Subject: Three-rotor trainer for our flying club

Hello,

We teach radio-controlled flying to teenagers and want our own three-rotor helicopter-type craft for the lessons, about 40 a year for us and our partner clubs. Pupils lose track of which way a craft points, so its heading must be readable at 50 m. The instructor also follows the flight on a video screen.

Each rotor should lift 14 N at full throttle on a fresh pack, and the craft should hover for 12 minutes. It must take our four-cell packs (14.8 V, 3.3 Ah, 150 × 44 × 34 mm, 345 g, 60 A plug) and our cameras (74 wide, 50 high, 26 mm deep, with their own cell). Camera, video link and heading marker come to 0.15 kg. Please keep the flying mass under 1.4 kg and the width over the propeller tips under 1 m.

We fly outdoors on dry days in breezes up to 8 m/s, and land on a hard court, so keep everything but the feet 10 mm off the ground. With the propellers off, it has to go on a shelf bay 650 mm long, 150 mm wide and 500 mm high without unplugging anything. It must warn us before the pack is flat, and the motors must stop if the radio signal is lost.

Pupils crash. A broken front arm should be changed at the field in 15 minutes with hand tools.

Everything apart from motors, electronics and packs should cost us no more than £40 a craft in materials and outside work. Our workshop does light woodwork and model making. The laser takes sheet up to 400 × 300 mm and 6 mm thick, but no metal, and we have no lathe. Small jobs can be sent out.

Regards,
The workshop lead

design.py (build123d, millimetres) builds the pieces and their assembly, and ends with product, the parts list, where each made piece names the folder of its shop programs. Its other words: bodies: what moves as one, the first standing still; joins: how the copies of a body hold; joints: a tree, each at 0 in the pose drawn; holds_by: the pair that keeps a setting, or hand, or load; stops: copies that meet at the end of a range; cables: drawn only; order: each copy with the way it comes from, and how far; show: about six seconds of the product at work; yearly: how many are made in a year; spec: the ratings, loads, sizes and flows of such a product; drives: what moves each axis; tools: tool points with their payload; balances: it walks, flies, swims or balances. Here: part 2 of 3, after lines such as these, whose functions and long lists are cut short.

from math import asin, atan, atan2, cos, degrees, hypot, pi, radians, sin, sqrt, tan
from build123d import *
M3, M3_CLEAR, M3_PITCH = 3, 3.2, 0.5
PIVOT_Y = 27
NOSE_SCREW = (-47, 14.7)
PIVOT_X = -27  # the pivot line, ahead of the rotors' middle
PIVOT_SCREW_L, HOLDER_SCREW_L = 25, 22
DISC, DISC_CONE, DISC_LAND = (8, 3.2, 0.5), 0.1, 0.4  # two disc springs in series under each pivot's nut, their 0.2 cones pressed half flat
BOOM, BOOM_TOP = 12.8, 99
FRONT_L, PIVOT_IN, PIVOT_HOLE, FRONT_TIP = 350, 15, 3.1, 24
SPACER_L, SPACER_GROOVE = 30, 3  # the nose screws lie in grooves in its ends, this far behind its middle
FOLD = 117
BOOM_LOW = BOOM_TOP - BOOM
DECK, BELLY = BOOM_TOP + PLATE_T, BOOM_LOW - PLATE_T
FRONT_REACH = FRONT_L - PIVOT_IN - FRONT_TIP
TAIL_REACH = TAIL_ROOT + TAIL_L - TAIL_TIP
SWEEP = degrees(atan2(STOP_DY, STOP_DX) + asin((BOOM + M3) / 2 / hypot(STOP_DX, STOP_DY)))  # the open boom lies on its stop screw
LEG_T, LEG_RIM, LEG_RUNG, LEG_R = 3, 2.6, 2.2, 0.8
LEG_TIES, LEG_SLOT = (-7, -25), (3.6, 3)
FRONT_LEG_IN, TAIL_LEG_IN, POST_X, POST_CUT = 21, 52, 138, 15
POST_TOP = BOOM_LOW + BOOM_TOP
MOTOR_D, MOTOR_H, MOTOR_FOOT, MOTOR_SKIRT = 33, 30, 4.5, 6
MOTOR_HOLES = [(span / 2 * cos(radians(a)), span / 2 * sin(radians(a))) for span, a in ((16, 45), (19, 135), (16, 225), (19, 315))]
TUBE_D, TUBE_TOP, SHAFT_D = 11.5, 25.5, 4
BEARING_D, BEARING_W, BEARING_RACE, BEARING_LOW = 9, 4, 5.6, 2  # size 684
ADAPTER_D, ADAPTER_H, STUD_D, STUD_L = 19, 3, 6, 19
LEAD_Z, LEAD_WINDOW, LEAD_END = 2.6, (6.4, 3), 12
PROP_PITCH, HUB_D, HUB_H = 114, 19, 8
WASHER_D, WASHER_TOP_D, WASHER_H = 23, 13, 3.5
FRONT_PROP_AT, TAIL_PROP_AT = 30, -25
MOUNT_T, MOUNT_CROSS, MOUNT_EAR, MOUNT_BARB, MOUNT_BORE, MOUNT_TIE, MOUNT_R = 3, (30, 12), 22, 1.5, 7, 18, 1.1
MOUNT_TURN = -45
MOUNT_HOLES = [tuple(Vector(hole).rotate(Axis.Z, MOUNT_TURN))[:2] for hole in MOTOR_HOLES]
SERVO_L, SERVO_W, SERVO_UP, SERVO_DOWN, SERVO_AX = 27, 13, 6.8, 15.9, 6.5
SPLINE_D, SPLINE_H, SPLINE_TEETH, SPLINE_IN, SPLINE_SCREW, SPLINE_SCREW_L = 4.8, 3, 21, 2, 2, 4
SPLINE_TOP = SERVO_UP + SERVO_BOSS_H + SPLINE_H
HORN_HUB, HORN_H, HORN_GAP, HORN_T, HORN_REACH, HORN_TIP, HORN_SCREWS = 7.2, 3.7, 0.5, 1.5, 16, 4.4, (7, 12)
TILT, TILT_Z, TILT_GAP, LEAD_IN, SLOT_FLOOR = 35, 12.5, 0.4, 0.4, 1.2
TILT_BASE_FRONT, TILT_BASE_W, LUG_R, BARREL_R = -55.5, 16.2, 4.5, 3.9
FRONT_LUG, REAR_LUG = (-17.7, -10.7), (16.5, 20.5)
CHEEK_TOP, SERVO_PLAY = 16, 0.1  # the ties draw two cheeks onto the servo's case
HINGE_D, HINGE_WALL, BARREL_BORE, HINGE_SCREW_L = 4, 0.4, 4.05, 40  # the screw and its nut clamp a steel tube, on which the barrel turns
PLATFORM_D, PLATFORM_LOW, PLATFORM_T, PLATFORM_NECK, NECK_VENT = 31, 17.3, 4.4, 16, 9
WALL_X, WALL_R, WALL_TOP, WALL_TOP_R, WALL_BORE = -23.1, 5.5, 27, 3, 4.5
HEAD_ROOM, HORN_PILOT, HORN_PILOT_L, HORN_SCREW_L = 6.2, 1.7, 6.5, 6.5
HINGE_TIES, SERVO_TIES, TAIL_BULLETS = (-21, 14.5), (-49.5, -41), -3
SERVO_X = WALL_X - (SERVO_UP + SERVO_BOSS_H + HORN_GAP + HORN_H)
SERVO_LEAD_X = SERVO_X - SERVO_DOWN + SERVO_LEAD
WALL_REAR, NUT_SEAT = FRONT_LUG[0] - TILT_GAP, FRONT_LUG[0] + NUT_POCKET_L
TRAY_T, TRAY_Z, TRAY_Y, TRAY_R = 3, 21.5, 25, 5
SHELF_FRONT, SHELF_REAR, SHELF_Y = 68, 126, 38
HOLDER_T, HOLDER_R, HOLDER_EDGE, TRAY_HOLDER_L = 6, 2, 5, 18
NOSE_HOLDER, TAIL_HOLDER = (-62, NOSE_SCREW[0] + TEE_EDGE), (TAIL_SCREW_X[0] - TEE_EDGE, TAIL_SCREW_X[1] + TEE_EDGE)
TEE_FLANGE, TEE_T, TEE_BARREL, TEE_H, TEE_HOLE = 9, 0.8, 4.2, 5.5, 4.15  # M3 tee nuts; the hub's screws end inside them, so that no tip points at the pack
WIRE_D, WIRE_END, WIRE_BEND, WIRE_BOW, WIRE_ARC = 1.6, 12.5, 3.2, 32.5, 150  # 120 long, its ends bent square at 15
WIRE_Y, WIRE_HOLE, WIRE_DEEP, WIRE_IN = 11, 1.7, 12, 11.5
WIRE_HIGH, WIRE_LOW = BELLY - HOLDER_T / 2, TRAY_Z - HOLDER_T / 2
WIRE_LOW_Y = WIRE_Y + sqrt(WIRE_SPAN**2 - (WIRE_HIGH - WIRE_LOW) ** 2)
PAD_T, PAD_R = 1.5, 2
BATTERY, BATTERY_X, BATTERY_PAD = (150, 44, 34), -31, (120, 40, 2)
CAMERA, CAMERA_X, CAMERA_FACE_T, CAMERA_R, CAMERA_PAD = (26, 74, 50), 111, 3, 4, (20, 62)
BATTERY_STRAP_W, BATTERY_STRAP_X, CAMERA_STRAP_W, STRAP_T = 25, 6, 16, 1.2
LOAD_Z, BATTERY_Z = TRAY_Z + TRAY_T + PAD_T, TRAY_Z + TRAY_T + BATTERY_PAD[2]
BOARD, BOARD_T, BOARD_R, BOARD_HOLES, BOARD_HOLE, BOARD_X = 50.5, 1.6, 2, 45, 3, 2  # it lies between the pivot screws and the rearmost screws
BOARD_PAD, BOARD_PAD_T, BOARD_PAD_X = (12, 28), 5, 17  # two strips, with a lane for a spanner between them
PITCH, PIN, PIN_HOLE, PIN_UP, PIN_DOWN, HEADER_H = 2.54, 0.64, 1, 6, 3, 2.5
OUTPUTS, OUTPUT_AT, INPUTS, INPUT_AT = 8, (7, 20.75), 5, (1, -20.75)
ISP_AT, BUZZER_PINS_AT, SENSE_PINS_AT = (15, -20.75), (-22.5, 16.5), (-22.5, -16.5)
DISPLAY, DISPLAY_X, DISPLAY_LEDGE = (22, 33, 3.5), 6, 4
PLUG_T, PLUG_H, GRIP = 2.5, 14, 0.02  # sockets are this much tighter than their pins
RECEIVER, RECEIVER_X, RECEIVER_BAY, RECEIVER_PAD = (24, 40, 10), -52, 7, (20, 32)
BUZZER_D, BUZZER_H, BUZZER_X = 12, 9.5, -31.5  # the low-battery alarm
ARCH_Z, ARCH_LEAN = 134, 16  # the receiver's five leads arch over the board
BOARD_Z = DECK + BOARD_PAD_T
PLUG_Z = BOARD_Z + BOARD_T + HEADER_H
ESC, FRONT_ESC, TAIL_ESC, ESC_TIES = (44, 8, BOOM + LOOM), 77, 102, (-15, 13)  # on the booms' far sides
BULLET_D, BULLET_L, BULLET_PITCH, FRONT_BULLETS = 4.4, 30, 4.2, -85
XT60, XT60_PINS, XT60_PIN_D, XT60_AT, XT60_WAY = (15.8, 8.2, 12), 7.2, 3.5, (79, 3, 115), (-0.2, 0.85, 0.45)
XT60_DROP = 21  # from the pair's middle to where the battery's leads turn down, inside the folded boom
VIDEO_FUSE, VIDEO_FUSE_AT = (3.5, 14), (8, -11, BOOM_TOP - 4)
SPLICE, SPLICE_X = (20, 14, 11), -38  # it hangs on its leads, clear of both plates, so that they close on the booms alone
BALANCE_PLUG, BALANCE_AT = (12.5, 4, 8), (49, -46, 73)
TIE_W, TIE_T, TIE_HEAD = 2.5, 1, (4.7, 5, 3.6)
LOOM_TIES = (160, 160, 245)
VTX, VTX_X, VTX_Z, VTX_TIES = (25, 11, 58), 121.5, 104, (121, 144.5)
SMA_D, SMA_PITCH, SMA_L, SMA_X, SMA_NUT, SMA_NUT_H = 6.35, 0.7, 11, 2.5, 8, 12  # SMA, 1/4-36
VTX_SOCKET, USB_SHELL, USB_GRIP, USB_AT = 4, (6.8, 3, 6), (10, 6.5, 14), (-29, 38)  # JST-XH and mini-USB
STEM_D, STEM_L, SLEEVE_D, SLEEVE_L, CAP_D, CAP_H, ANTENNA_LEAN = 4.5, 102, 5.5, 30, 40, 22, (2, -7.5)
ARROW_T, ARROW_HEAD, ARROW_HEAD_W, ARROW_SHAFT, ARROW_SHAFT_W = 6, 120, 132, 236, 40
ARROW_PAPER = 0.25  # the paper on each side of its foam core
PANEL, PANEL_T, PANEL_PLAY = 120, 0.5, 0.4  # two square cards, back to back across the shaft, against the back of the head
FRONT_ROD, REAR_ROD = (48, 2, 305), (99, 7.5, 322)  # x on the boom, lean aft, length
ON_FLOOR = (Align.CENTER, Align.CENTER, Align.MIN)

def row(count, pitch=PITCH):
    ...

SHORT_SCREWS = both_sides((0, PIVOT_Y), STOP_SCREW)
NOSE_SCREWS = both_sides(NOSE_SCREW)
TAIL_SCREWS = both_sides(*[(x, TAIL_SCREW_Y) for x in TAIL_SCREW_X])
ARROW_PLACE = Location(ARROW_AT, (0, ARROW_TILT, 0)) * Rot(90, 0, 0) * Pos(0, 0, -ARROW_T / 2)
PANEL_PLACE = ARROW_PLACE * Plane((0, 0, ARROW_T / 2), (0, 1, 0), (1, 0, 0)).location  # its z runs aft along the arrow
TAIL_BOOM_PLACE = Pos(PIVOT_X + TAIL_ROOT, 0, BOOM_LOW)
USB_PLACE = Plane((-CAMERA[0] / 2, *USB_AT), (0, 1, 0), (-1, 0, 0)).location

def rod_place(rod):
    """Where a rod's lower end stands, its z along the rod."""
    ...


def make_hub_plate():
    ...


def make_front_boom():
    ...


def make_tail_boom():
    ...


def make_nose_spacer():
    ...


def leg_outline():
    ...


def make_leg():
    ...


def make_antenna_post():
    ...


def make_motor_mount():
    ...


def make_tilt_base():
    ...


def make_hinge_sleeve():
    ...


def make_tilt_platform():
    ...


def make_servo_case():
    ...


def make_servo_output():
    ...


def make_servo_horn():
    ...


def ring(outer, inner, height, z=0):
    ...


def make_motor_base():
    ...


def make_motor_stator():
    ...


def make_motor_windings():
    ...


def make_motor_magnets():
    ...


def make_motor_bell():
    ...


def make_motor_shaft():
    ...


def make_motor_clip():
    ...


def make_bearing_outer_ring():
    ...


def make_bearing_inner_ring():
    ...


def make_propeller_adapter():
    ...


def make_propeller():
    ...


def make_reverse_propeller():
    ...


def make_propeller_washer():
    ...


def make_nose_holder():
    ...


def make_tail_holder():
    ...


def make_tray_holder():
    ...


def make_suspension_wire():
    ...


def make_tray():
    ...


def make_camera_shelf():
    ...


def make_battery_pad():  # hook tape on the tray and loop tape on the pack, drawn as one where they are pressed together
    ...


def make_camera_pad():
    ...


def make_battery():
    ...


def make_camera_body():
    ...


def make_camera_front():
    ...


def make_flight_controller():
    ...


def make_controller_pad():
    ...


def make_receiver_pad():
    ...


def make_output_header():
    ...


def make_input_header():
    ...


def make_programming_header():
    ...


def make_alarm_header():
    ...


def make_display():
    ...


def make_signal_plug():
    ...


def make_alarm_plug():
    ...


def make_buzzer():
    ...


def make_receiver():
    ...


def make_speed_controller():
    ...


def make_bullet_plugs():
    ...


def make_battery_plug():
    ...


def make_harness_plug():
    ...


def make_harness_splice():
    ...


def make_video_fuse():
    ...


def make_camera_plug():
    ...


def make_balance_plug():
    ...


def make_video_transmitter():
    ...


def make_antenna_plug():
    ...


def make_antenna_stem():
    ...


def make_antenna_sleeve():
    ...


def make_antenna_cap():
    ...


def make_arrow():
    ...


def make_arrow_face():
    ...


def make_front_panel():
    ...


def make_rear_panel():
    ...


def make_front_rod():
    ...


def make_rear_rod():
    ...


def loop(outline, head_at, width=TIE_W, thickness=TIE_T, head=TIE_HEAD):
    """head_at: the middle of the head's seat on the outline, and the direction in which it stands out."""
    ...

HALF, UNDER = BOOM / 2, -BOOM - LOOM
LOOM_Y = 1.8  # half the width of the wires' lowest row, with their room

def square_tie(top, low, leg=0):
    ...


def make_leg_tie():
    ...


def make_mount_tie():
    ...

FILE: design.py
def make_servo_tie():
    top = TILT_Z + SERVO_L - SERVO_AX
    side = [(HALF, -BOOM), (TILT_BASE_W / 2, 0), (TILT_BASE_W / 2, CHEEK_TOP), (SERVO_W / 2, top)]
    return loop(side + [(-y, z) for y, z in side[::-1]], ((0, top), (0, 1)))


# The bullet plugs have light ties of their own, which hold nothing else.
def make_plug_tie():
    return square_tie(0, -BOOM - BULLET_D)


def make_tail_plug_tie():
    return square_tie(MOUNT_T, -BOOM - BULLET_D)


def make_lead_tie():  # round the receiver's five leads, which lie side by side
    y, z = 5, 0.8
    return loop([(-y, z), (-y, -z), (y, -z), (y, z)], ((0, z), (0, 1)))


def make_controller_tie():
    out = HALF + ESC[1]
    return loop([(-HALF, 0), (-HALF, -BOOM), (HALF, UNDER), (out, UNDER), (out, 0)], ((out, -HALF), (1, 0)))


def make_loom_tie():
    return loop([(-HALF, 0), (-HALF, -BOOM), (-LOOM_Y, UNDER), (LOOM_Y, UNDER), (HALF, -BOOM), (HALF + 2, -4), (HALF + 2, -2), (HALF, 0)], ((HALF + 2, -3), (1, 0)), head=(4.7, 4, 3.6))


def transmitter_tie(z):
    """Round the video transmitter and the post behind it, at the height z."""
    with BuildSketch() as band:
        with Locations((0, POST_TOP - z)):
            Rectangle(2 * BOOM_TOP, TIE_W)
        add(leg_outline(), mode=Mode.INTERSECT)
    post, x, face, back = band.sketch.bounding_box(), VTX[0] / 2, VTX[1], VTX[1] + LEG_T
    front, rear = POST_X - VTX_X + post.min.X, POST_X - VTX_X + post.max.X
    return loop([(-x, 0), (x, 0), (rear, face), (rear, back), (front, back), (min(front, -x), face)], ((0, back), (0, 1)))


def make_lower_post_tie():
    return transmitter_tie(VTX_TIES[0])


def make_upper_post_tie():
    return transmitter_tie(VTX_TIES[1])


def make_battery_strap():
    y, high = BATTERY[1] / 2, BATTERY_Z + BATTERY[2]
    outline = [(-TRAY_Y, TRAY_Z), (TRAY_Y, TRAY_Z), (TRAY_Y, LOAD_Z), (y, high), (-y, high), (-TRAY_Y, LOAD_Z)]
    return loop(outline, ((0, high), (0, 1)), BATTERY_STRAP_W, STRAP_T, (BATTERY_STRAP_W + 4, 10, 3))


def make_camera_strap():
    y, low, high = CAMERA[1] / 2, TRAY_Z - TRAY_T, LOAD_Z + CAMERA[2]
    outline = [(-SHELF_Y, low), (SHELF_Y, low), (SHELF_Y, LOAD_Z), (y, high - 2), (y - 2, high), (2 - y, high), (-y, high - 2), (-SHELF_Y, LOAD_Z)]
    return loop(outline, ((SHELF_Y, (low + high) / 3), (1, 0)), CAMERA_STRAP_W, STRAP_T, (CAMERA_STRAP_W + 4, 10, 3))


# ======== Standard fasteners


def make_cap_screw(length, thread=M3, head=5.5, key=2.5):  # ISO 4762
    with BuildPart() as screw:
        Cylinder(head / 2, thread, align=ON_FLOOR)
        Cylinder(thread / 2, length, align=(Align.CENTER, Align.CENTER, Align.MAX))
        chamfer([screw.edges().filter_by(GeomType.CIRCLE).sort_by(Axis.Z)[k] for k in (0, -1)], 0.1 * thread)
        with BuildSketch(Plane.XY.offset(thread)):
            RegularPolygon(key / 2, 6, major_radius=False)
        extrude(amount=-0.55 * thread, mode=Mode.SUBTRACT)
    return screw.part


def make_hexagon_bolt():  # ISO 4017 M3; a flat spanner slackens it under the flight controller
    with BuildPart() as bolt:
        with BuildSketch():
            RegularPolygon(5.5 / 2, 6, major_radius=False)
        extrude(amount=2)
        Cylinder(M3 / 2, HOLDER_SCREW_L, align=(Align.CENTER, Align.CENTER, Align.MAX))
        chamfer(bolt.edges().sort_by(Axis.Z)[0], 0.3)
    return bolt.part


def make_countersunk_screw():  # ISO 10642 M3 x 6
    with BuildPart() as screw:
        with BuildSketch(Plane.XZ):
            Polygon((0, 0), (0, -6), (1.2, -6), (M3 / 2, -5.7), (M3 / 2, -1.86), (3.36, 0), align=None)
        revolve(axis=Axis.Z)
        with BuildSketch():
            RegularPolygon(1, 6, major_radius=False)
        extrude(amount=-1.3, mode=Mode.SUBTRACT)
    return screw.part


def make_horn_screw():  # tapping screw 2.2
    with BuildPart() as screw:
        with BuildSketch(Plane.XZ):
            Polygon((0, 1.8), (0, -HORN_SCREW_L), (0.2, -HORN_SCREW_L), (1.1, 1.75 - HORN_SCREW_L), (1.1, 0), (2.1, 0), (2.1, 1), (1.4, 1.8), align=None)
        revolve(axis=Axis.Z)
        with Locations(Location((0, 0, 1.8), (0, 0, 0)), Location((0, 0, 1.8), (0, 0, 90))):
            Box(2.2, 0.5, 1.8, mode=Mode.SUBTRACT)
    return screw.part


def make_lock_nut(thread, flats, hexagon, height):  # ISO 10511
    with BuildPart() as nut:
        with BuildSketch():
            RegularPolygon(flats / 2, 6, major_radius=False)
        extrude(amount=hexagon)
        with Locations((0, 0, hexagon)):
            Cone(0.47 * flats, 0.4 * flats, height - hexagon, align=ON_FLOOR)
        Cylinder(thread / 2, height, align=ON_FLOOR, mode=Mode.SUBTRACT)
    return nut.part


M3_WASHER = (7, 3.2, 0.5)  # ISO 7089


def make_washer():
    return ring(*M3_WASHER)


def make_disc_spring():
    outer, inner, thick = DISC[0] / 2, DISC[1] / 2, DISC[2]
    with BuildPart() as disc:
        with BuildSketch(Plane.XZ):
            Polygon((outer - DISC_LAND, 0), (outer, 0), (outer, thick), (inner + DISC_LAND, thick + DISC_CONE), (inner, thick + DISC_CONE), (inner, DISC_CONE), align=None)
        revolve(axis=Axis.Z)
    return disc.part


def make_tee_nut():  # its flange lies on z = 0; the ribs of its barrel, which bite into the wood, are left out
    with BuildPart() as nut:
        with Locations((0, 0, TEE_T)):
            Cylinder(TEE_BARREL / 2, TEE_H, align=(Align.CENTER, Align.CENTER, Align.MAX))
        chamfer(nut.edges().sort_by(Axis.Z)[0], 0.3)
        Cylinder(TEE_FLANGE / 2, TEE_T, align=ON_FLOOR)
        with Locations((0, 0, TEE_T)):
            Hole(M3 / 2)
    return nut.part


# ======== Places

HUB = Pos(PIVOT_X, 0, 0)
FLIP = Rot(180, 0, 0)
# Each boom's own frame: x outward from the pivot line, z = 0 on its top. Its leg is on the given side, its speed controller on the other.
ARMS = [Location((PIVOT_X, -PIVOT_Y, BOOM_TOP), (0, 0, 180 + SWEEP)), Location((PIVOT_X, PIVOT_Y, BOOM_TOP), (0, 0, 180 - SWEEP)), Pos(PIVOT_X, 0, BOOM_TOP)]
LEG_SIDES, ARM_BODIES = (1, -1, -1), ("left arm", "right arm", "frame")
REACHES, ESC_ALONG = (FRONT_REACH, FRONT_REACH, TAIL_REACH), (FRONT_ESC, FRONT_ESC, TAIL_ESC)
LEG_ALONG = (FRONT_REACH - FRONT_LEG_IN, FRONT_REACH - FRONT_LEG_IN, TAIL_REACH - TAIL_LEG_IN)
BULLETS_ALONG = (FRONT_REACH + FRONT_BULLETS, FRONT_REACH + FRONT_BULLETS, TAIL_REACH + TAIL_BULLETS)
TIPS = [arm * Pos(reach, 0, 0) for arm, reach in zip(ARMS, REACHES)]
TAIL = TIPS[2]
MOTORS = [*[tip * Location((0, 0, MOUNT_T), (0, 0, MOUNT_TURN)) for tip in TIPS[:2]], TAIL * Pos(0, 0, PLATFORM_LOW + PLATFORM_T)]
PROPS = [motor * Location((0, 0, MOTOR_H + ADAPTER_H), (0, 0, angle)) for motor, angle in zip(MOTORS, (-FRONT_PROP_AT - MOUNT_TURN, FRONT_PROP_AT - MOUNT_TURN, TAIL_PROP_AT))]
BEARINGS = [motor * Pos(0, 0, z) for motor in MOTORS for z in (BEARING_LOW, TUBE_TOP - BEARING_W)]
SERVO = TAIL * Location((SERVO_X, 0, TILT_Z), (0, 90, 0))
HORN = TAIL * Location((WALL_X - HORN_H, 0, TILT_Z), (0, 90, 0))
HINGE = TAIL * Location((REAR_LUG[1], 0, TILT_Z), (0, 90, 0))
BOARD_TOP = Pos(BOARD_X, 0, BOARD_Z + BOARD_T)
RECEIVER_PLACE = Pos(RECEIVER_X, 0, DECK + PAD_T)
OUTPUT_PLUGS = [Pos(BOARD_X + OUTPUT_AT[0] + x, OUTPUT_AT[1], PLUG_Z) for x in row(OUTPUTS)[:4]]  # left, right and tail motor, servo
INPUT_PLUGS = [Pos(BOARD_X + INPUT_AT[0] + x, INPUT_AT[1], PLUG_Z) for x in row(INPUTS)]
RECEIVER_PLUGS = [RECEIVER_PLACE * Location((x, RECEIVER[1] / 2 - RECEIVER_BAY, RECEIVER[2] / 2), (-90, 0, 0)) for x in row(INPUTS)]
ALARM_HEADERS = [BOARD_TOP * Pos(*place) for place in (BUZZER_PINS_AT, SENSE_PINS_AT)]
BUZZER_PLACE = Pos(BUZZER_X, 0, DECK)
ARCH = Vector(RECEIVER_X + ARCH_LEAN, RECEIVER[1] / 2 + PLUG_H, ARCH_Z), Vector(BOARD_X + INPUT_AT[0], INPUT_AT[1], ARCH_Z)  # the middle lead's two upper corners
LEAD_TIE_PLACE = Plane((ARCH[0] + ARCH[1]) / 2, ARCH[1] - ARCH[0], (0, 0, 1)).location
CAMERA_PLACE = Pos(CAMERA_X, 0, LOAD_Z)
VTX_PLACE = Pos(VTX_X, -HALF - LEG_T - VTX[1] / 2, VTX_Z)
POST_TIES = [Plane((VTX_X, -HALF - LEG_T - VTX[1], z), (0, 0, 1), (0, 1, 0)).location for z in VTX_TIES]
SMA = VTX_PLACE * Pos(SMA_X, 0, VTX[2] + SMA_L - SMA_NUT_H / 2)
ANTENNA = SMA * Location((0, 0, SMA_NUT_H), (*ANTENNA_LEAN, 0))
XT60_PLACE = Plane(XT60_AT, Vector(XT60_WAY).cross(Vector(0, 0, 1)), XT60_WAY).location
BATTERY_DROPS = [(XT60_PLACE * Pos(side * XT60_PINS / 2, 0, -XT60_DROP)).position for side in (1, -1)]  # plus, minus
VIDEO_FUSE_PLACE = Location(VIDEO_FUSE_AT, (0, 90, 0))
VTX_PLUG = VTX_PLACE * Pos(0, 0, VTX_SOCKET - BALANCE_PLUG[2])
BALANCE_PLACE = Location(BALANCE_AT, (0, -90, 0))
WIRE_MOUTHS = ((PIVOT_X + NOSE_HOLDER[0], 1), (PIVOT_X + TAIL_HOLDER[1], -1))  # x of the sockets, and the way into them


def on_boom(arm, along):
    """The place of a tie or speed controller on a boom, turned so that the leg's side is -y."""
    return ARMS[arm] * Location((along, 0, 0), (0, 0, 180 if LEG_SIDES[arm] > 0 else 0))


def leg_place(arm):
    return ARMS[arm] * Location((LEG_ALONG[arm], LEG_SIDES[arm] * (HALF + LEG_T / 2) + LEG_T / 2, -BOOM_TOP), (90, 0, 0))


def wire_place(mouth, way, side):
    middle = Vector(mouth - way * (WIRE_BEND + WIRE_END - WIRE_IN), side * (WIRE_Y + WIRE_LOW_Y) / 2, (WIRE_HIGH + WIRE_LOW) / 2)
    out = Vector(0, side * (WIRE_HIGH - WIRE_LOW), WIRE_LOW_Y - WIRE_Y)
    return Plane(middle, (way, 0, 0), Vector(way, 0, 0).cross(out)).location


if __name__ == "__main__":
    hub_plate, front_boom, leg, mount, wire, tray_holder = make_hub_plate(), make_front_boom(), make_leg(), make_motor_mount(), make_suspension_wire(), make_tray_holder()
    base, stator, windings, magnets, bell = make_motor_base(), make_motor_stator(), make_motor_windings(), make_motor_magnets(), make_motor_bell()
    shaft, clip, adapter, outer_ring, inner_ring = make_motor_shaft(), make_motor_clip(), make_propeller_adapter(), make_bearing_outer_ring(), make_bearing_inner_ring()
    prop, prop_washer, prop_nut = make_propeller(), make_propeller_washer(), make_lock_nut(STUD_D, 10, 5.2, 7)
    pivot_screw, holder_screw, tail_motor_screw, sunk_screw = make_cap_screw(PIVOT_SCREW_L), make_cap_screw(HOLDER_SCREW_L), make_cap_screw(8), make_countersunk_screw()
    nut, washer, plug, esc, bullets = make_lock_nut(M3, 5.5, 2.4, 4), make_washer(), make_signal_plug(), make_speed_controller(), make_bullet_plugs()
    leg_tie, mount_tie, servo_tie, esc_tie, loom_tie = make_leg_tie(), make_mount_tie(), make_servo_tie(), make_controller_tie(), make_loom_tie()
    hexagon_bolt, inline_plug, disc, tee_nut, horn_screw = make_hexagon_bolt(), make_balance_plug(), make_disc_spring(), make_tee_nut(), make_horn_screw()
    plug_tie, controller_pad, alarm_header, alarm_plug, arrow_face = make_plug_tie(), make_controller_pad(), make_alarm_header(), make_alarm_plug(), make_arrow_face()
    pivots, stops, under_washer, disc_h = SHORT_SCREWS[:2], SHORT_SCREWS[2:], BELLY - M3_WASHER[2], DISC[2] + DISC_CONE
    assembly = Compound(children=[
        *[HUB * Pos(0, 0, z) * hub_plate for z in (BELLY, BOOM_TOP)],  # Hub plate
        *[arm * Pos(-PIVOT_IN, 0, -BOOM) * front_boom for arm in ARMS[:2]],  # Front boom
        TAIL_BOOM_PLACE * make_tail_boom(),  # Tail boom-1
        HUB * Pos(NOSE_SCREW[0] - SPACER_GROOVE, 0, BOOM_LOW) * make_nose_spacer(),  # Nose spacer-1
        *[HUB * Pos(x, y, DECK) * pivot_screw for x, y in SHORT_SCREWS],  # Pivot screw
        *[HUB * Pos(x, y, DECK) * holder_screw for x, y in NOSE_SCREWS + TAIL_SCREWS[2:]],  # Holder screw
        *[HUB * Pos(x, y, DECK) * hexagon_bolt for x, y in TAIL_SCREWS[:2]],  # Hexagon bolt
        *[HUB * Pos(x, y, under_washer) * washer for x, y in pivots],  # Washer
        *[HUB * Pos(x, y, under_washer - disc_h) * turn * disc for turn in (Location(), FLIP) for x, y in pivots],  # Disc spring
        *[HUB * Pos(x, y, under_washer - 2 * disc_h) * FLIP * nut for x, y in pivots],  # Lock nut
        *[HUB * Pos(x, y, BELLY) * FLIP * nut for x, y in stops],  # Lock nut
        *[HUB * Pos(x, y, BELLY - HOLDER_T) * FLIP * tee_nut for x, y in NOSE_SCREWS + TAIL_SCREWS],  # Tee nut
        *[leg_place(arm) * leg for arm in range(3)],  # Leg
        Location((POST_X, -HALF - LEG_T, POST_TOP), (-90, 0, 0)) * make_antenna_post(),  # Antenna post-1
        *[on_boom(arm, LEG_ALONG[arm] + x) * leg_tie for arm in range(3) for x in LEG_TIES],  # Leg tie
        *[Pos(POST_X + x, 0, BOOM_TOP) * leg_tie for x in LEG_TIES],  # Leg tie
        *[tip * mount for tip in TIPS[:2]],  # Motor mount
        *[tip * Pos(x, y, 0) * FLIP * sunk_screw for tip in TIPS[:2] for x, y in MOUNT_HOLES],  # Mount screw
        *[on_boom(arm, FRONT_REACH + x) * mount_tie for arm in range(2) for x in (-MOUNT_TIE, MOUNT_TIE)],  # Mount tie
        *[TAIL * Pos(x, 0, 0) * mount_tie for x in HINGE_TIES],  # Mount tie
        TAIL * make_tilt_base(),  # Tilt base-1
        TAIL * make_tilt_platform(),  # Tilt platform-1
        HINGE * FLIP * make_hinge_sleeve(),  # Hinge sleeve-1
        HINGE * make_cap_screw(HINGE_SCREW_L),  # Hinge screw-1
        TAIL * Plane((NUT_SEAT, 0, TILT_Z), (0, 1, 0), (-1, 0, 0)).location * nut,  # Lock nut-5
        *[TAIL * Pos(x, y, PLATFORM_LOW) * FLIP * tail_motor_screw for x, y in MOTOR_HOLES],  # Tail motor screw
        SERVO * make_servo_case(),  # Servo case-1
        SERVO * make_servo_output(),  # Servo output-1
        HORN * make_servo_horn(),  # Servo horn-1
        *[HORN * Pos(-reach, 0, HORN_H - HORN_T) * FLIP * horn_screw for reach in HORN_SCREWS],  # Horn screw
        HORN * Pos(0, 0, HORN_H) * make_cap_screw(SPLINE_SCREW_L, SPLINE_SCREW, 3.8, 1.5),  # Spline screw-1
        *[TAIL * Pos(x, 0, 0) * servo_tie for x in SERVO_TIES],  # Servo tie
        *[motor * base for motor in MOTORS],  # Motor base
        *[motor * stator for motor in MOTORS],  # Motor stator
        *[motor * windings for motor in MOTORS],  # Motor windings
        *[place * outer_ring for place in BEARINGS],  # Motor bearing outer ring
        *[place * inner_ring for place in BEARINGS],  # Motor bearing inner ring
        *[motor * shaft for motor in MOTORS],  # Motor shaft
        *[motor * clip for motor in MOTORS],  # Motor clip
        *[motor * magnets for motor in MOTORS],  # Motor magnets
        *[motor * bell for motor in MOTORS],  # Motor bell
        *[motor * adapter for motor in MOTORS],  # Motor adapter
        PROPS[1] * make_reverse_propeller(),  # Reverse propeller-1
        *[place * prop for place in PROPS[::2]],  # Propeller
        *[place * Pos(0, 0, HUB_H) * prop_washer for place in PROPS],  # Propeller washer
        *[place * Pos(0, 0, HUB_H + WASHER_H) * prop_nut for place in PROPS],  # Propeller nut
        *[on_boom(arm, ESC_ALONG[arm]) * Pos(0, HALF + ESC[1] / 2, -ESC[2] / 2) * esc for arm in range(3)],  # Speed controller
        *[on_boom(arm, ESC_ALONG[arm] + x) * esc_tie for arm in range(3) for x in ESC_TIES],  # Controller tie
        *[on_boom(arm, LOOM_TIES[arm]) * loom_tie for arm in range(3)],  # Loom tie
        *[on_boom(arm, BULLETS_ALONG[arm]) * Pos(0, 0, -BOOM - BULLET_D / 2) * bullets for arm in range(3)],  # Bullet plugs
        *[on_boom(arm, BULLETS_ALONG[arm]) * plug_tie for arm in range(2)],  # Plug tie
        on_boom(2, BULLETS_ALONG[2]) * make_tail_plug_tie(),  # Tail plug tie-1
        Pos(SPLICE_X, 0, BOOM_TOP - HALF) * make_harness_splice(),  # Harness splice-1
        XT60_PLACE * make_harness_plug(),  # Harness plug-1
        XT60_PLACE * FLIP * make_battery_plug(),  # Battery plug-1
        VIDEO_FUSE_PLACE * make_video_fuse(),  # Video fuse-1
        BALANCE_PLACE * inline_plug,  # Balance plug-1
        HUB * Pos(0, 0, BELLY - HOLDER_T) * make_nose_holder(),  # Nose holder-1
        HUB * Pos(0, 0, BELLY - HOLDER_T) * make_tail_holder(),  # Tail holder-1
        *[Location((x, 0, TRAY_Z - HOLDER_T), (0, 0, 90 - 90 * way)) * tray_holder for x, way in WIRE_MOUTHS],  # Tray holder
        *[wire_place(x, way, side) * wire for x, way in WIRE_MOUTHS for side in (-1, 1)],  # Suspension wire
        Pos(0, 0, TRAY_Z) * make_tray(),  # Tray-1
        Pos((SHELF_FRONT + SHELF_REAR) / 2, 0, TRAY_Z - TRAY_T) * make_camera_shelf(),  # Camera shelf-1
        Pos(BATTERY_X, 0, TRAY_Z + TRAY_T) * make_battery_pad(),  # Battery pad-1
        Pos(BATTERY_X, 0, BATTERY_Z) * make_battery(),  # Battery-1
        Pos(BATTERY_STRAP_X, 0, 0) * make_battery_strap(),  # Battery strap-1
        CAMERA_PLACE * Pos(0, 0, -PAD_T) * make_camera_pad(),  # Camera pad-1
        CAMERA_PLACE * make_camera_body(),  # Camera body-1
        CAMERA_PLACE * make_camera_front(),  # Camera front-1
        CAMERA_PLACE * USB_PLACE * make_camera_plug(),  # Camera plug-1
        Pos(CAMERA_X - CAMERA_FACE_T / 2, 0, 0) * make_camera_strap(),  # Camera strap-1
        *[Pos(BOARD_X + x, 0, DECK) * controller_pad for x in (-BOARD_PAD_X, BOARD_PAD_X)],  # Controller pad
        Pos(BOARD_X, 0, BOARD_Z) * make_flight_controller(),  # Flight controller-1
        BOARD_TOP * Pos(*OUTPUT_AT) * make_output_header(),  # Output header-1
        BOARD_TOP * Pos(*INPUT_AT) * make_input_header(),  # Input header-1
        BOARD_TOP * Pos(*ISP_AT) * make_programming_header(),  # Programming header-1
        *[place * alarm_header for place in ALARM_HEADERS],  # Alarm header
        *[place * Pos(0, 0, HEADER_H) * alarm_plug for place in ALARM_HEADERS],  # Alarm plug
        BUZZER_PLACE * make_buzzer(),  # Buzzer-1
        BOARD_TOP * Pos(DISPLAY_X, 0) * make_display(),  # Display-1
        Pos(RECEIVER_X, 0, DECK) * make_receiver_pad(),  # Receiver pad-1
        RECEIVER_PLACE * make_receiver(),  # Receiver-1
        *[place * plug for place in OUTPUT_PLUGS + INPUT_PLUGS + RECEIVER_PLUGS],  # Signal plug
        LEAD_TIE_PLACE * make_lead_tie(),  # Lead tie-1
        VTX_PLACE * make_video_transmitter(),  # Video transmitter-1
        VTX_PLUG * inline_plug,  # Transmitter plug-1
        POST_TIES[0] * make_lower_post_tie(),  # Lower post tie-1
        POST_TIES[1] * make_upper_post_tie(),  # Upper post tie-1
        SMA * make_antenna_plug(),  # Antenna plug-1
        ANTENNA * make_antenna_stem(),  # Antenna stem-1
        ANTENNA * make_antenna_sleeve(),  # Antenna sleeve-1
        ANTENNA * Pos(0, 0, STEM_L) * make_antenna_cap(),  # Antenna cap-1
        rod_place(FRONT_ROD) * make_front_rod(),  # Front rod-1
        rod_place(REAR_ROD) * make_rear_rod(),  # Rear rod-1
        ARROW_PLACE * make_arrow(),  # Arrow-1
        *[ARROW_PLACE * Pos(0, 0, z) * arrow_face for z in (-ARROW_PAPER, ARROW_T)],  # Arrow face
        PANEL_PLACE * make_front_panel(),  # Front panel-1
        PANEL_PLACE * Pos(0, 0, PANEL_T) * make_rear_panel(),  # Rear panel-1
    ])


# ======== Cables


def at(place, x=0, y=0, z=0):
    """The point x, y, z of a place."""
    return (place * Pos(x, y, z)).position


def cable(d, finish, *runs):
    """A cable along straight lines with rounded corners. Each run is a body and the corners that it carries."""
    corners = [(body, Vector(point)) for body, *points in runs for point in points]
    ways = [(b - a).normalized() for (_, a), (_, b) in zip(corners, corners[1:])]
    lengths = [(b - a).length for (_, a), (_, b) in zip(corners, corners[1:])]
    turns = [0, *[tan(radians(a.get_angle(b)) / 2) for a, b in zip(ways, ways[1:])], 0]
    radii = [length / max(a + b, 0.01) for length, a, b in zip(lengths, turns, turns[1:])]  # the most that each straight has room for
    through = [(*corners[0], ways[0])]
    for k, (body, corner) in enumerate(corners[1:-1], 1):
        back = min(0.98 * radii[k - 1], 0.98 * radii[k], 8 * d) * turns[k]
        through += [(body, corner - ways[k - 1] * back, ways[k - 1]), (body, corner + ways[k] * back, ways[k])] if back > 0.01 else [(body, corner, ways[k])]
    through.append((*corners[-1], ways[-1]))
    return {"d": d, "finish": finish, "through": [[body, [round(v, 2) for v in point], [round(v, 3) for v in way]] for body, point, way in through]}


RED, BLACK, WHITE, CREAM, ORANGE, GREY = "#b3202a rubber", "black rubber", "white rubber", "#dcd9b4 plastic", "#d9782d plastic", "light grey plastic"
TRUNK_D, BRANCH_D, PHASE_D, MOTOR_LEAD_D, SIGNAL_D, THIN_D = 4, 2.4, 2.3, 1.8, 1.6, 1  # 12, 16, 18 and 20 AWG; three-wire servo lead; 26 AWG
POLES_Z = ((RED, BOOM_TOP - 4), (BLACK, BOOM_LOW + 3.5))  # plus lies above minus between the plates
SPLICE_FRONT, SPLICE_REAR = SPLICE_X - SPLICE[0] / 2, SPLICE_X + SPLICE[0] / 2
BATTERY_REAR = BATTERY_X + BATTERY[0] / 2
ESC_Y, TRUNK_Y = HALF + ESC[1] / 2, 17.5  # the trunk runs inside the folded right boom
TRUNK_LOOPS = [(49, (54, 18, 116), (50, TRUNK_Y, 103), (27, TRUNK_Y, POLES_Z[0][1])), (16, (59, 37, 121), (54, TRUNK_Y, 104), (49, TRUNK_Y, POLES_Z[1][1]))]


def motor_cables(arm):
    """Three phases from the speed controller under the boom to the bullet plugs, and on round the boom's tip to the motor.

    They lie in a bundle against the wood, and side by side a little lower where they pass under the ties of post, legs, servo and motors.
    """
    place, side, body, tail = ARMS[arm], -LEG_SIDES[arm], ARM_BODIES[arm], arm == 2
    start, plugs = ESC_ALONG[arm] + ESC[0] / 2, BULLETS_ALONG[arm]
    low, high, bend = -BOOM - BULLET_D / 2, at(MOTORS[arm], z=LEAD_Z).Z - BOOM_TOP, REACHES[arm] + (40 if tail else 33)
    spread = LOOM_TIES[arm] + 22
    for k, (y, z) in enumerate(((-1.2, -BOOM - 1.25), (0, -BOOM - 3.35), (1.2, -BOOM - 1.25)), -1):
        out, plug_y = y + side * (ESC_Y - 1), k * BULLET_PITCH
        past_post = [(start + 13, plug_y, low), (start + 40, plug_y, low), (start + 52, y, z)] if tail else [(start + 15, y, z)]
        under = [(start, out, z), (start + 4, out, z), *past_post, (spread, y, z), (spread + 10, plug_y, low), (plugs - BULLET_L / 2, plug_y, low)]
        yield cable(PHASE_D, WHITE, (body, *[at(place, *p) for p in under]))
        rising = [at(place, plugs + BULLET_L / 2, plug_y, low), at(place, bend, plug_y, low)]
        over = [at(place, bend, 2 * k, high)] if tail else [at(place, bend + k, 2 * k - 13, -2), at(MOTORS[arm], 28, 2 * k, LEAD_Z)]
        yield cable(MOTOR_LEAD_D, BLACK, (body, *rising), ("tilt" if tail else body, *over, at(MOTORS[arm], LEAD_END, 2 * k, LEAD_Z)))


def power_cables():
    for k, (colour, z) in enumerate(POLES_Z):
        pin, drop, (lead_out, *loop_down) = (0.5 - k) * XT60_PINS, BATTERY_DROPS[k], TRUNK_LOOPS[k]
        from_pack = [(BATTERY_REAR, -18 + 6 * k, BATTERY_Z + 6 + 5 * k), (drop.X, drop.Y, BATTERY_Z + 6 + 5 * k)]
        yield cable(TRUNK_D, colour, ("frame", *from_pack, drop, at(XT60_PLACE, pin, 0, -XT60[2])))
        yield cable(TRUNK_D, colour, ("frame", at(XT60_PLACE, pin, 0, XT60[2]), at(XT60_PLACE, pin, 0, lead_out), *loop_down, (8, TRUNK_Y, z), (-14, 4.2, z), (SPLICE_REAR, 4.2, z)))
        yield cable(BRANCH_D, colour, ("frame", (SPLICE_REAR, -0.5, z), (-15, -0.5, z), (1, ESC_Y, z), (PIVOT_X + TAIL_ESC - ESC[0] / 2, ESC_Y, z)))
        pole, low = at(VTX_PLUG, row(5, 2.5)[k]), 91 - 3 * k
        from_splice = [(SPLICE_REAR, -4.5, z), (-16, -4.5, z), (-4, VIDEO_FUSE_AT[1], z)]
        to_transmitter = [(38, VIDEO_FUSE_AT[1], z), (52, -9, z), (92, -9, z), (104, pole.Y, low), (pole.X, pole.Y, low), pole]
        with_fuse = [from_splice + [at(VIDEO_FUSE_PLACE)], [at(VIDEO_FUSE_PLACE, z=VIDEO_FUSE[1])] + to_transmitter]
        for run in with_fuse if colour == RED else [from_splice + to_transmitter]:
            yield cable(SIGNAL_D, colour, ("frame", *run))
        sense, y = at(ALARM_HEADERS[1], 0, row(2)[k], HEADER_H + PLUG_H), -28.5 - 1.5 * k  # the pack's voltage goes to the board from behind the same fuse
        tap, riser = Vector(VIDEO_FUSE_AT[0] + VIDEO_FUSE[1] + 2, VIDEO_FUSE_AT[1], z), 31 + 2 * k
        to_board = [(riser, -18, z), (riser, -18, DECK + 3), (riser - 4, y, DECK + 3), (sense.X, y, DECK + 3), (sense.X, y, sense.Z + 5 + 2 * k), sense + Vector(0, 0, 5 + 2 * k), sense]
        yield cable(THIN_D, colour, ("frame", tap, *to_board))
        alarm, x = at(ALARM_HEADERS[0], 0, row(2)[k], HEADER_H + PLUG_H), BUZZER_X + 1 - 2 * k
        to_buzzer = [(x, alarm.Y, alarm.Z + 4), (x, alarm.Y, DECK + 3), (x, BUZZER_D / 2, DECK + 3)]
        yield cable(THIN_D, colour, ("frame", alarm, alarm + Vector(0, 0, 4), *to_buzzer))
        for arm, side in enumerate((-1, 1)):  # each front branch leaves by the notch, in a loop that lets the boom fold
            inlet = [at(ARMS[arm], FRONT_ESC - ESC[0] / 2 - back, side * ESC_Y, z - BOOM_TOP) for back in (12, 0)]
            yield cable(BRANCH_D, colour, ("frame", (SPLICE_FRONT, side * 3, z), (-60, side * 3, z), (-62, side * 24, z), (-110, side * 32, z), (-102, side * 60, z)), (ARM_BODIES[arm], *inlet))

def signal_cables():
    top = [at(place, z=PLUG_H) for place in OUTPUT_PLUGS]
    above = [point + Vector(0, 0, 6 + 0.7 * k) for k, point in enumerate(top)]
    lying = DECK + 1.5
    inlets = [[at(ARMS[arm], ESC_ALONG[arm] - ESC[0] / 2 - back, -LEG_SIDES[arm] * (ESC_Y + 2), -1.6) for back in (5, 0)] for arm in range(3)]
    yield cable(SIGNAL_D, ORANGE, ("frame", top[0], above[0], (-6, 10, above[0].Z), (-10, -8, 116), (-14, -34, 112), (-24, -37, lying), (-36, -34, lying), (-58, -32, lying), (-70, -50, lying)), ("left arm", *inlets[0]))
    yield cable(SIGNAL_D, ORANGE, ("frame", top[1], above[1], (-2, 35, above[1].Z), (-14, 38, lying), (-42, 34, lying), (-56, 38, lying), (-72, 50, lying + 1)), ("right arm", *inlets[1]))
    yield cable(SIGNAL_D, WHITE, ("frame", top[2], above[2], (16, 28, above[2].Z), (31, 16, 110), (39, 12.4, 104), *inlets[2]))
    for pole, core in zip(row(3), row(3, THIN_D)):  # the servo's flat lead: pulse, plus and minus
        from_plug = [point + Vector(0, pole, 0) for point in (top[3], above[3])]
        over_hub = [(20, 12 + core, above[3].Z), (35, 2 + core, 109), (46, 4.5 + core, lying + 1), (140, 4.5 + core, lying), (152, HALF + 1.2 + core, lying)]
        beside_boom = [(x, HALF + 0.7, BOOM_TOP - 3 - core) for x in (166, 230)]
        to_servo = [(242, HALF + 1.2 + core, lying + 0.5), (264, core, lying + 1.5), (283, core, lying), *[at(TAIL, SERVO_LEAD_X, core, z) for z in (0.6, TILT_Z - SERVO_AX)]]
        yield cable(THIN_D, WHITE, ("frame", *from_plug, *over_hub, *beside_boom, *to_servo))
    for x, to_board, from_receiver in zip(row(INPUTS), INPUT_PLUGS, RECEIVER_PLUGS):  # roll, pitch, throttle, yaw and mode
        a, b = at(from_receiver, z=PLUG_H), at(to_board, z=PLUG_H)
        yield cable(SIGNAL_D, ORANGE, ("frame", a, a + Vector(0, 8, 0), *[point + Vector(x, 0, 0) for point in (ARCH[0], LEAD_TIE_PLACE.position, ARCH[1])], b))
    left, right = [at(RECEIVER_PLACE, -RECEIVER[0] / 2, y, RECEIVER[2] / 2) for y in (-12, 12)]  # the receiver's aerials; one hangs curled beside the battery
    yield cable(1, GREY, ("frame", right, right + Vector(-26, 0, 0), (-110, 19, 95), (-150, 42, 91)))
    curl = [(-96, -12, 102), (-104, -14, 75), (-104, -40, 47), (-96, -45, 19), (-52, -45, 20), (-46, -45, 49), (-73, -47, 49), (-72, -49, 31), (-52, -49, 31)]
    yield cable(SIGNAL_D, CREAM, ("frame", left, left + Vector(-18, 0, 0), *curl))
    picture, pole = at(CAMERA_PLACE * USB_PLACE, z=USB_GRIP[2]), at(VTX_PLUG, row(5, 2.5)[-1])
    yield cable(SIGNAL_D, WHITE, ("frame", picture, picture + Vector(-6, 0, 0), (78, -27, 79), (100, -17, 79.5), (pole.X, pole.Y, 81), pole))
    yield cable(BRANCH_D, CREAM, ("frame", (BATTERY_REAR, -14, 53), (68, -14, 53), (76, -44, 63), at(BALANCE_PLACE, z=-8), at(BALANCE_PLACE)))  # the cells' balance lead


# ======== Product


def copies(name, *numbers):
    return [f"{name}-{k}" for k in numbers]


def one(*names):
    return [f"{name}-1" for name in names]


def pair(name, k):
    return copies(name, 2 * k - 1, 2 * k)


def four(name, k):
    return copies(name, *range(4 * k - 3, 4 * k + 1))


def stator_of(k):
    return [f"{name}-{k}" for name in ("Motor base", "Motor stator", "Motor windings")] + pair("Motor bearing outer ring", k)


def rotor_of(k):
    return [f"Motor {name}-{k}" for name in ("bell", "magnets", "shaft", "clip", "adapter")] + pair("Motor bearing inner ring", k)


PROPELLERS = ["Propeller-1", "Reverse propeller-1", "Propeller-2"]
BULLETS = copies("Bullet plugs", 1, 2, 3)
HOLDER_SCREWS = pair("Holder screw", 1) + pair("Hexagon bolt", 1) + pair("Holder screw", 2)
BOOMS = ["Front boom-1", "Front boom-2", "Tail boom-1"]
SOLDERED = one("Output header", "Input header", "Programming header", "Display") + pair("Alarm header", 1)
UP, DOWN, AFT, FORE = [0, 0, 1], [0, 0, -1], [1, 0, 0], [-1, 0, 0]


def spinning(k):
    return rotor_of(k) + [PROPELLERS[k - 1], f"Propeller washer-{k}", f"Propeller nut-{k}"]


def front_arm(k):
    singles = [f"{name}-{k}" for name in ("Front boom", "Motor mount", "Leg", "Speed controller", "Bullet plugs", "Plug tie", "Loom tie")]
    return singles + stator_of(k) + four("Mount screw", k) + pair("Mount tie", k) + pair("Leg tie", k) + pair("Controller tie", k)


def way_of(place, x=0, y=0, z=0):
    return list(at(place, x, y, z) - place.position)


def put(names, way, travel=40):
    return {"put": names, "from": way, "travel": travel}


def tied(names):
    return {"put": names, "in_place": "tied"}


def joined(how, first, *others):
    return [[first, other, how] for other in others]


def made(folder, material, finish):
    return {"folder": folder, "material": material, "finish": finish}


def bought(name, material, finish, grams, **more):
    return {"bought": name, "material": material, "finish": finish, "grams": grams, **more}


def thread(male, d, pitch, start, end):
    return {"male": male, "d": d, "pitch": pitch, "from": list(start), "to": list(end)}


def cable_tie(finish):
    return bought("cable tie 2.5 x 160, nylon, 80 N", "pa66", finish, 0.3, flexible=True)


MOTOR_NAME = "brushless outrunner motor 2714, 750 KV, 14.8 V 20 A, with M6 propeller adapter"
SERVO_NAME = "hobby servo mini 17 g, digital, metal gears, ball bearing, 0.4 N m and 0.13 s at 5 V, 1.5 A stalled"
CAMERA_NAME = "action camera 1080p with its own cell and video output"
ANTENNA_NAME = "circular-polarised antenna 5.8 GHz, SMA"
LAMINATE = "phenolic laminate"
ROTOR_JOINTS = ("left rotor", "right rotor", "tail rotor")

product = {
    "name": "Scratch-built tricopter",
    "yearly": 40,
    "pieces": {
        "Hub plate": made("hub_plate", "FR4", "black plastic"),
        "Front boom": made("front_boom", "pine", "white paint"),
        "Tail boom": made("tail_boom", "pine", "white paint"),
        "Nose spacer": made("nose_spacer", "pine", "pine"),
        "Leg": made("leg", "acetal (POM)", "black plastic"),
        "Antenna post": made("antenna_post", "acetal (POM)", "black plastic"),
        "Motor mount": made("motor_mount", LAMINATE, "black plastic"),
        "Tilt base": made("tilt_base", "PA12", "black plastic"),
        "Tilt platform": made("tilt_platform", "PA12", "black plastic"),
        "Hinge sleeve": made("hinge_sleeve", "stainless steel 304", "stainless steel"),
        "Nose holder": made("nose_holder", "plywood", "black paint"),
        "Tail holder": made("tail_holder", "plywood", "black paint"),
        "Tray holder": made("tray_holder", "plywood", "black paint"),
        "Suspension wire": made("suspension_wire", "stainless spring steel 301", "stainless steel"),
        "Tray": made("tray", "plywood", "black paint"),
        "Camera shelf": made("camera_shelf", "plywood", "black paint"),
        "Camera pad": made("camera_pad", "foam", "black foam"),
        "Controller pad": made("controller_pad", "foam", "black foam"),
        "Receiver pad": made("receiver_pad", "foam", "black foam"),
        "Flight controller": made("flight_controller", "FR4", "#1f6b3a plastic"),
        "Arrow": made("arrow", "foam", "white plastic"),  # foam board: its rigid core and its two paper faces are cut apart and glued together
        "Arrow face": made("arrow_face", "card", "white paper"),
        "Front panel": made("front_panel", "card", "#f7cf1d paper"),  # yellow is seen from ahead, black from astern
        "Rear panel": made("rear_panel", "card", "black paper"),
        "Front rod": made("front_rod", "bamboo", "maple"),
        "Rear rod": made("rear_rod", "bamboo", "maple"),
        "Pivot screw": {"bought": f"ISO4762 M3x{PIVOT_SCREW_L}", "finish": "blackened steel"},
        "Holder screw": {"bought": f"ISO4762 M3x{HOLDER_SCREW_L}", "finish": "blackened steel"},
        "Hexagon bolt": {"bought": f"ISO4017 M3x{HOLDER_SCREW_L}", "finish": "blackened steel"},
        "Hinge screw": {"bought": f"ISO4762 M3x{HINGE_SCREW_L}", "finish": "blackened steel"},
        "Tail motor screw": {"bought": "ISO4762 M3x8", "finish": "blackened steel"},
        "Mount screw": {"bought": "ISO10642 M3x6"},
        "Horn screw": {"bought": f"TAPPING 2.2x{HORN_SCREW_L}"},
        "Spline screw": {"bought": f"ISO4762 M2x{SPLINE_SCREW_L}", "finish": "blackened steel"},
        "Lock nut": {"bought": "ISO10511 M3"},
        "Washer": {"bought": "ISO7089 M3"},
        "Disc spring": bought("disc spring 8 x 3.2 x 0.5, 0.7 high, 250 N at half travel", "spring steel 51CrV4", "blackened steel", 0.17, flexible=True),
        "Tee nut": bought("tee nut M3 x 5.5, ribbed barrel, steel", "mild steel", "zinc steel", 0.7, threads=[thread(False, M3, M3_PITCH, (0, 0, TEE_T - TEE_H), (0, 0, TEE_T))]),
        "Propeller nut": {"bought": "ISO7040 M6"},
        "Motor base": bought(MOTOR_NAME, "aluminium 7075", "black anodised", 10, threads=[thread(False, M3, M3_PITCH, (x, y, 0), (x, y, MOTOR_FOOT)) for x, y in MOTOR_HOLES]),
        "Motor stator": bought(MOTOR_NAME, "silicon steel", "grey steel", 19),
        "Motor windings": bought(MOTOR_NAME, "copper", "copper", 12),
        "Motor bearing outer ring": bought(MOTOR_NAME, "bearing steel", "steel", 0.7),
        "Motor bearing inner ring": bought(MOTOR_NAME, "bearing steel", "steel", 0.3),
        "Motor shaft": bought(MOTOR_NAME, "hardened steel", "steel", 2.9),
        "Motor clip": bought(MOTOR_NAME, "spring steel", "blackened steel", 0.06),
        "Motor magnets": bought(MOTOR_NAME, "neodymium", "nickel", 11),
        "Motor bell": bought(MOTOR_NAME, "aluminium and steel", "black anodised", 17),
        "Motor adapter": bought(MOTOR_NAME, "aluminium 7075", "grey anodised", 3.5, threads=[thread(True, STUD_D, 1, (0, 0, MOTOR_H + ADAPTER_H + HUB_H), (0, 0, MOTOR_H + ADAPTER_H + STUD_L))]),
        "Propeller": bought("propeller 10 x 4.5, anticlockwise, bore 6", "pa6, glass-filled", "#55585c plastic", 11),
        "Reverse propeller": bought("propeller 10 x 4.5, clockwise, bore 6", "pa6, glass-filled", "#55585c plastic", 11),
        "Propeller washer": bought("domed propeller washer 6 x 23", "aluminium 6061", "aluminium", 2.8),
        "Servo case": bought(SERVO_NAME, "pa6, glass-filled", "#23232e plastic", 16),
        "Servo output": bought(SERVO_NAME, "brass", "brass", 0.7, threads=[thread(False, SPLINE_SCREW, 0.4, (0, 0, SPLINE_TOP - SPLINE_SCREW_L), (0, 0, SPLINE_TOP))]),
        "Servo horn": bought("servo horn, single arm, 21 teeth", "pom", "white plastic", 0.3),
        "Speed controller": bought("brushless speed controller 30 A, 2 to 4 cells, multirotor firmware, with 5 V 2 A switching regulator, sleeved", "circuit board in heat-shrink", "white plastic", 18),
        "Bullet plugs": bought("bullet plugs 3.5, three pairs, 40 A, in heat-shrink", "brass in heat-shrink", "white plastic", 4),
        "Harness splice": bought("three-way power harness splice, 60 A, soldered, in heat-shrink", "copper in heat-shrink", "black plastic", 8),
        "Harness plug": bought("XT60 plug, male, 60 A", "nylon and brass", "#f2c14e plastic", 3.5),
        "Battery plug": bought("XT60 socket, female, 60 A", "nylon and brass", "#f2c14e plastic", 3.5),
        "Video fuse": bought("fuse 1 A, 125 V, axial, in heat-shrink", "ceramic", "#b3202a plastic", 0.3),
        "Transmitter plug": bought("connector JST-XH, 5 poles, keyed, with crimp terminals", "nylon and brass", "white plastic", 0.4),
        "Balance plug": bought("balance plug JST-XH, 5 poles", "nylon and brass", "white plastic", 0.4),
        "Battery": bought("lithium polymer battery pack 4S 14.8 V 3300 mAh 30 C", "lithium polymer cells in heat-shrink", "#222226 plastic", 345),
        "Battery pad": bought("hook-and-loop tape 40 x 120, both halves self-adhesive", "nylon", "#2c2c2e fabric", 3),
        "Battery strap": bought("hook-and-loop strap 25 x 250", "nylon webbing", "#2c2c2e fabric", 4, flexible=True),
        "Camera strap": bought("hook-and-loop strap 16 x 350", "nylon webbing", "#2c2c2e fabric", 4, flexible=True),
        "Camera body": bought(CAMERA_NAME, "pc", "#202224 plastic", 70),
        "Camera front": bought(CAMERA_NAME, "pc", "#c4c6c2 plastic", 6),
        "Camera plug": bought("mini-USB plug with video lead, moulded", "pvc and brass", "black plastic", 1.5),
        "Output header": bought("pin header 3x8, 2.54 mm pitch, straight", "pbt and brass", "black plastic", 1.4),
        "Input header": bought("pin header 3x5, 2.54 mm pitch, straight", "pbt and brass", "black plastic", 0.9),
        "Programming header": bought("AVR ISP header, 6 pins in two rows, 2.54 mm pitch", "pbt and brass", "black plastic", 0.36),
        "Alarm header": bought("pin header 1x2, 2.54 mm pitch, straight", "pbt and brass", "black plastic", 0.12),
        "Alarm plug": bought("crimp plug, 2 poles, 2.54 mm pitch, keyed", "pbt and brass", "black plastic", 0.3),
        "Buzzer": bought("buzzer 12 mm, self-oscillating, 5 V 30 mA, 85 dB, with leads", "pbt", "black plastic", 1.6),
        "Display": bought("graphic LCD module 128 x 64, ST7565, 5 V, SPI, with backlight and solder pins", "glass", "#59635a plastic", 4),
        "Signal plug": bought("servo plug, 3 poles, 2.54 mm pitch, keyed", "pbt and brass", "black plastic", 0.4),
        "Receiver": bought("radio receiver 2.4 GHz, 6 channels, 5 V, with throttle failsafe", "abs", "#dfe2e0 plastic", 10),
        "Video transmitter": bought("video transmitter 5.8 GHz 25 mW, 7 to 25 V, SMA", "aluminium and circuit board", "aluminium", 20, threads=[thread(True, SMA_D, SMA_PITCH, (SMA_X, 0, VTX[2]), (SMA_X, 0, VTX[2] + SMA_L))]),
        "Antenna plug": bought(ANTENNA_NAME, "brass", "nickel", 3, threads=[thread(False, SMA_D, SMA_PITCH, (0, 0, 0), (0, 0, SMA_NUT_H / 2))]),
        "Antenna stem": bought(ANTENNA_NAME, "semi-rigid coaxial line", "#b5481c plastic", 4),
        "Antenna sleeve": bought(ANTENNA_NAME, "heat-shrink", "black plastic", 0.3),
        "Antenna cap": bought(ANTENNA_NAME, "abs", "#47474b plastic", 6),
        "Leg tie": cable_tie("black plastic"),
        "Mount tie": cable_tie("black plastic"),
        "Servo tie": cable_tie("black plastic"),
        "Lower post tie": cable_tie("black plastic"),
        "Upper post tie": cable_tie("black plastic"),
        "Controller tie": cable_tie("white plastic"),
        "Loom tie": cable_tie("white plastic"),
        "Plug tie": cable_tie("white plastic"),
        "Tail plug tie": cable_tie("black plastic"),
        "Lead tie": cable_tie("white plastic"),
    },
    "bodies": {
        "frame": ["Hub plate-1"],
        "left arm": front_arm(1),
        "right arm": front_arm(2),
        "left propeller": spinning(1),
        "right propeller": spinning(2),
        "tilt": one("Tilt platform", "Servo output", "Servo horn", "Spline screw") + pair("Horn screw", 1) + four("Tail motor screw", 1) + stator_of(3),
        "tail propeller": spinning(3),
    },
    "joins": [
        *[join for k in (1, 2, 3) for tie in pair("Leg tie", k) for join in joined("tie", tie, f"Leg-{k}", BOOMS[k - 1])],
        *[join for tie in pair("Leg tie", 4) for join in joined("tie", tie, "Antenna post-1", BOOMS[2])],
        *[join for k in (1, 2) for tie in pair("Mount tie", k) for join in joined("tie", tie, f"Motor mount-{k}", BOOMS[k - 1])],
        *[join for tie in pair("Mount tie", 3) for join in joined("tie", tie, "Tilt base-1", BOOMS[2])],
        *[join for k in (1, 2) for join in joined("tie", f"Plug tie-{k}", BULLETS[k - 1], BOOMS[k - 1])],
        *joined("tie", "Tail plug tie-1", BULLETS[2], "Tilt base-1"),
        *[join for tie in pair("Servo tie", 1) for join in joined("tie", tie, "Servo case-1", "Tilt base-1", BOOMS[2])],
        *[join for k in (1, 2, 3) for tie in pair("Controller tie", k) for join in joined("tie", tie, f"Speed controller-{k}", BOOMS[k - 1])],
        *[[f"Loom tie-{k}", BOOMS[k - 1], "tie"] for k in (1, 2, 3)],
        *[join for tie in one("Lower post tie", "Upper post tie") for join in joined("tie", tie, "Video transmitter-1", "Antenna post-1")],
        *[[f"Tee nut-{k}", "Nose holder-1" if k <= 2 else "Tail holder-1", "press"] for k in range(1, 7)],
        *[[screw, f"Motor base-{k}", "glue"] for k, screws in enumerate((four("Mount screw", 1), four("Mount screw", 2), four("Tail motor screw", 1)), 1) for screw in screws],  # removable threadlocker
        *joined("tie", "Battery strap-1", "Battery-1", "Tray-1"),  # both straps shut by hook and loop, and open by hand
        *joined("tie", "Camera strap-1", "Camera body-1", "Camera shelf-1"),
        *joined("glue", "Tray-1", *pair("Tray holder", 1), *one("Camera shelf", "Camera pad")),
        *joined("glue", "Battery pad-1", "Tray-1", "Battery-1"),  # one half of the tape sticks to each; the halves peel apart by hand, and bear some 300 N lengthwise
        *[join for k, upper in ((1, "Nose holder-1"), (2, "Tail holder-1")) for wire in pair("Suspension wire", k) for join in joined("glue", wire, upper, f"Tray holder-{k}")],
        *[join for pad in pair("Controller pad", 1) for join in joined("glue", pad, "Hub plate-2", "Flight controller-1")],  # the pads are self-adhesive
        *joined("glue", "Buzzer-1", "Hub plate-2"),
        *joined("glue", "Receiver pad-1", "Hub plate-2", "Receiver-1"),
        *joined("solder", "Flight controller-1", *SOLDERED),
        *joined("press", "Output header-1", *four("Signal plug", 1)),  # all plugs hold by their spring contacts, and pull off by hand
        *joined("press", "Input header-1", *copies("Signal plug", *range(5, 10))),
        *joined("press", "Receiver-1", *copies("Signal plug", *range(10, 15))),
        *[[f"Alarm header-{k}", f"Alarm plug-{k}", "press"] for k in (1, 2)],
        *joined("press", "Battery plug-1", "Harness plug-1"),
        *joined("press", "Transmitter plug-1", "Video transmitter-1"),
        *joined("press", "Camera plug-1", "Camera body-1"),
        *joined("press", "Servo horn-1", "Servo output-1"),  # a push fit on the spline, under its screw
        *joined("glue", "Arrow-1", *pair("Arrow face", 1), *one("Front rod", "Rear rod")),
        *joined("glue", "Front panel-1", *one("Arrow", "Rear panel")),
        *joined("glue", BOOMS[2], *one("Front rod", "Rear rod")),  # hot-melt glue, which lets go under a hair dryer when the boom is changed
    ],
    "joints": [
        {"name": "left fold", "type": "hinge", "on": "frame", "moves": "left arm", "at": at(ARMS[0]), "axis": UP, "range": [0, FOLD], "holds_by": ["Hub plate-2", "Front boom-1"]},
        {"name": "right fold", "type": "hinge", "on": "frame", "moves": "right arm", "at": at(ARMS[1]), "axis": DOWN, "range": [0, FOLD], "holds_by": ["Hub plate-2", "Front boom-2"]},
        # the front rotors turn so that their drag presses each boom against its stop
        {"name": "left rotor", "type": "hinge", "on": "left arm", "moves": "left propeller", "at": at(MOTORS[0]), "axis": UP},
        {"name": "right rotor", "type": "hinge", "on": "right arm", "moves": "right propeller", "at": at(MOTORS[1]), "axis": DOWN},
        {"name": "tail tilt", "type": "hinge", "on": "frame", "moves": "tilt", "at": at(TAIL, z=TILT_Z), "axis": AFT, "range": [-TILT, TILT]},
        {"name": "tail rotor", "type": "hinge", "on": "tilt", "moves": "tail propeller", "at": at(MOTORS[2]), "axis": UP},
    ],
    "stops": [
        {"joint": "left fold", "at": 0, "between": ["Front boom-1", "Pivot screw-3"]},
        {"joint": "right fold", "at": 0, "between": ["Front boom-2", "Pivot screw-4"]},
    ],
    "drives": [
        # 750 KV gives 0.0127 N m an ampere. With 0.16 ohm in winding, controller and leads, full throttle is 9,100 rpm and 17 A at 14.8 V, and 9,700 rpm, 0.23 N m and 19 A on a fresh pack (16 V under load).
        *[{"joint": joint, "by": [f"Motor stator-{k}", f"Motor magnets-{k}"], "rated": 0.15, "peak": 0.24, "speed": 54000, "brake": False} for k, joint in enumerate(ROTOR_JOINTS, 1)],
        # The tilted motor's weight asks 0.02 N m. At 200 degrees a second of pitch the rotor's precession adds 0.08 hovering and 0.16 at full throttle, and the servo's own acceleration 0.03: 0.21 at the worst.
        {"joint": "tail tilt", "by": ["Servo case-1", "Servo output-1"], "rated": 0.13, "peak": 0.4, "speed": 460, "brake": False},
    ],
    "tools": [{"on": "Tray-1", "at": at(CAMERA_PLACE), "payload_kg": 0.15}],
    "balances": True,
    # Rail 14.8 V, 10 A hovering and 57 A peak: battery (99 A), XT60 (60 A), 12 AWG, splice; from there 16 AWG to each 30 A speed controller (19 A peak), and a thin pair with a 1 A fuse to the video transmitter (0.1 A) and the board's sense pins.
    # Like all flight packs it has no fuse or protection board, and is charged off the craft through its balance lead.
    # The board measures the pack and sounds the buzzer (5 V, 0.03 A) from 14.4 V down, with some minutes left to land. The speed controllers have no cut-off, so no rotor stops in the air.
    # Each motor: three 18 AWG phases from its speed controller, through bullet plugs. It has no sensor or brake.
    # Rail 5 V, 2 A: the left speed controller's regulator, by its orange lead to output 1; it feeds the board (0.05 A) and, by the five orange leads, the receiver (0.05 A).
    # Servo rail 5 V, 2 A: the right speed controller's regulator, by output 2, to the servo's white lead on output 4 (1.5 A stalled). Output 3 carries the tail motor's pulses; its 5 V pin is left open.
    # Rail 3.3 V, 0.03 A: the board's own regulator, for the gyro, whose bus is shifted to the processor's 5 V. The camera has its own cell, and a white lead to the video transmitter.
    # Stop: the pilot's throttle, or the receiver's failsafe, stops all three motors; the XT60 is the hard disconnect.
    "cables": [*power_cables(), *[lead for arm in range(3) for lead in motor_cables(arm)], *signal_cables()],
    "order": [
        {"put": ["Hub plate-1"]},
        put(BOOMS + one("Nose spacer", "Harness splice", "Video fuse"), UP),
        put(["Hub plate-2"], UP),
        put(four("Pivot screw", 1), UP),
        put(pair("Washer", 1), DOWN),
        put(pair("Disc spring", 1), DOWN),
        put(pair("Disc spring", 2), DOWN),
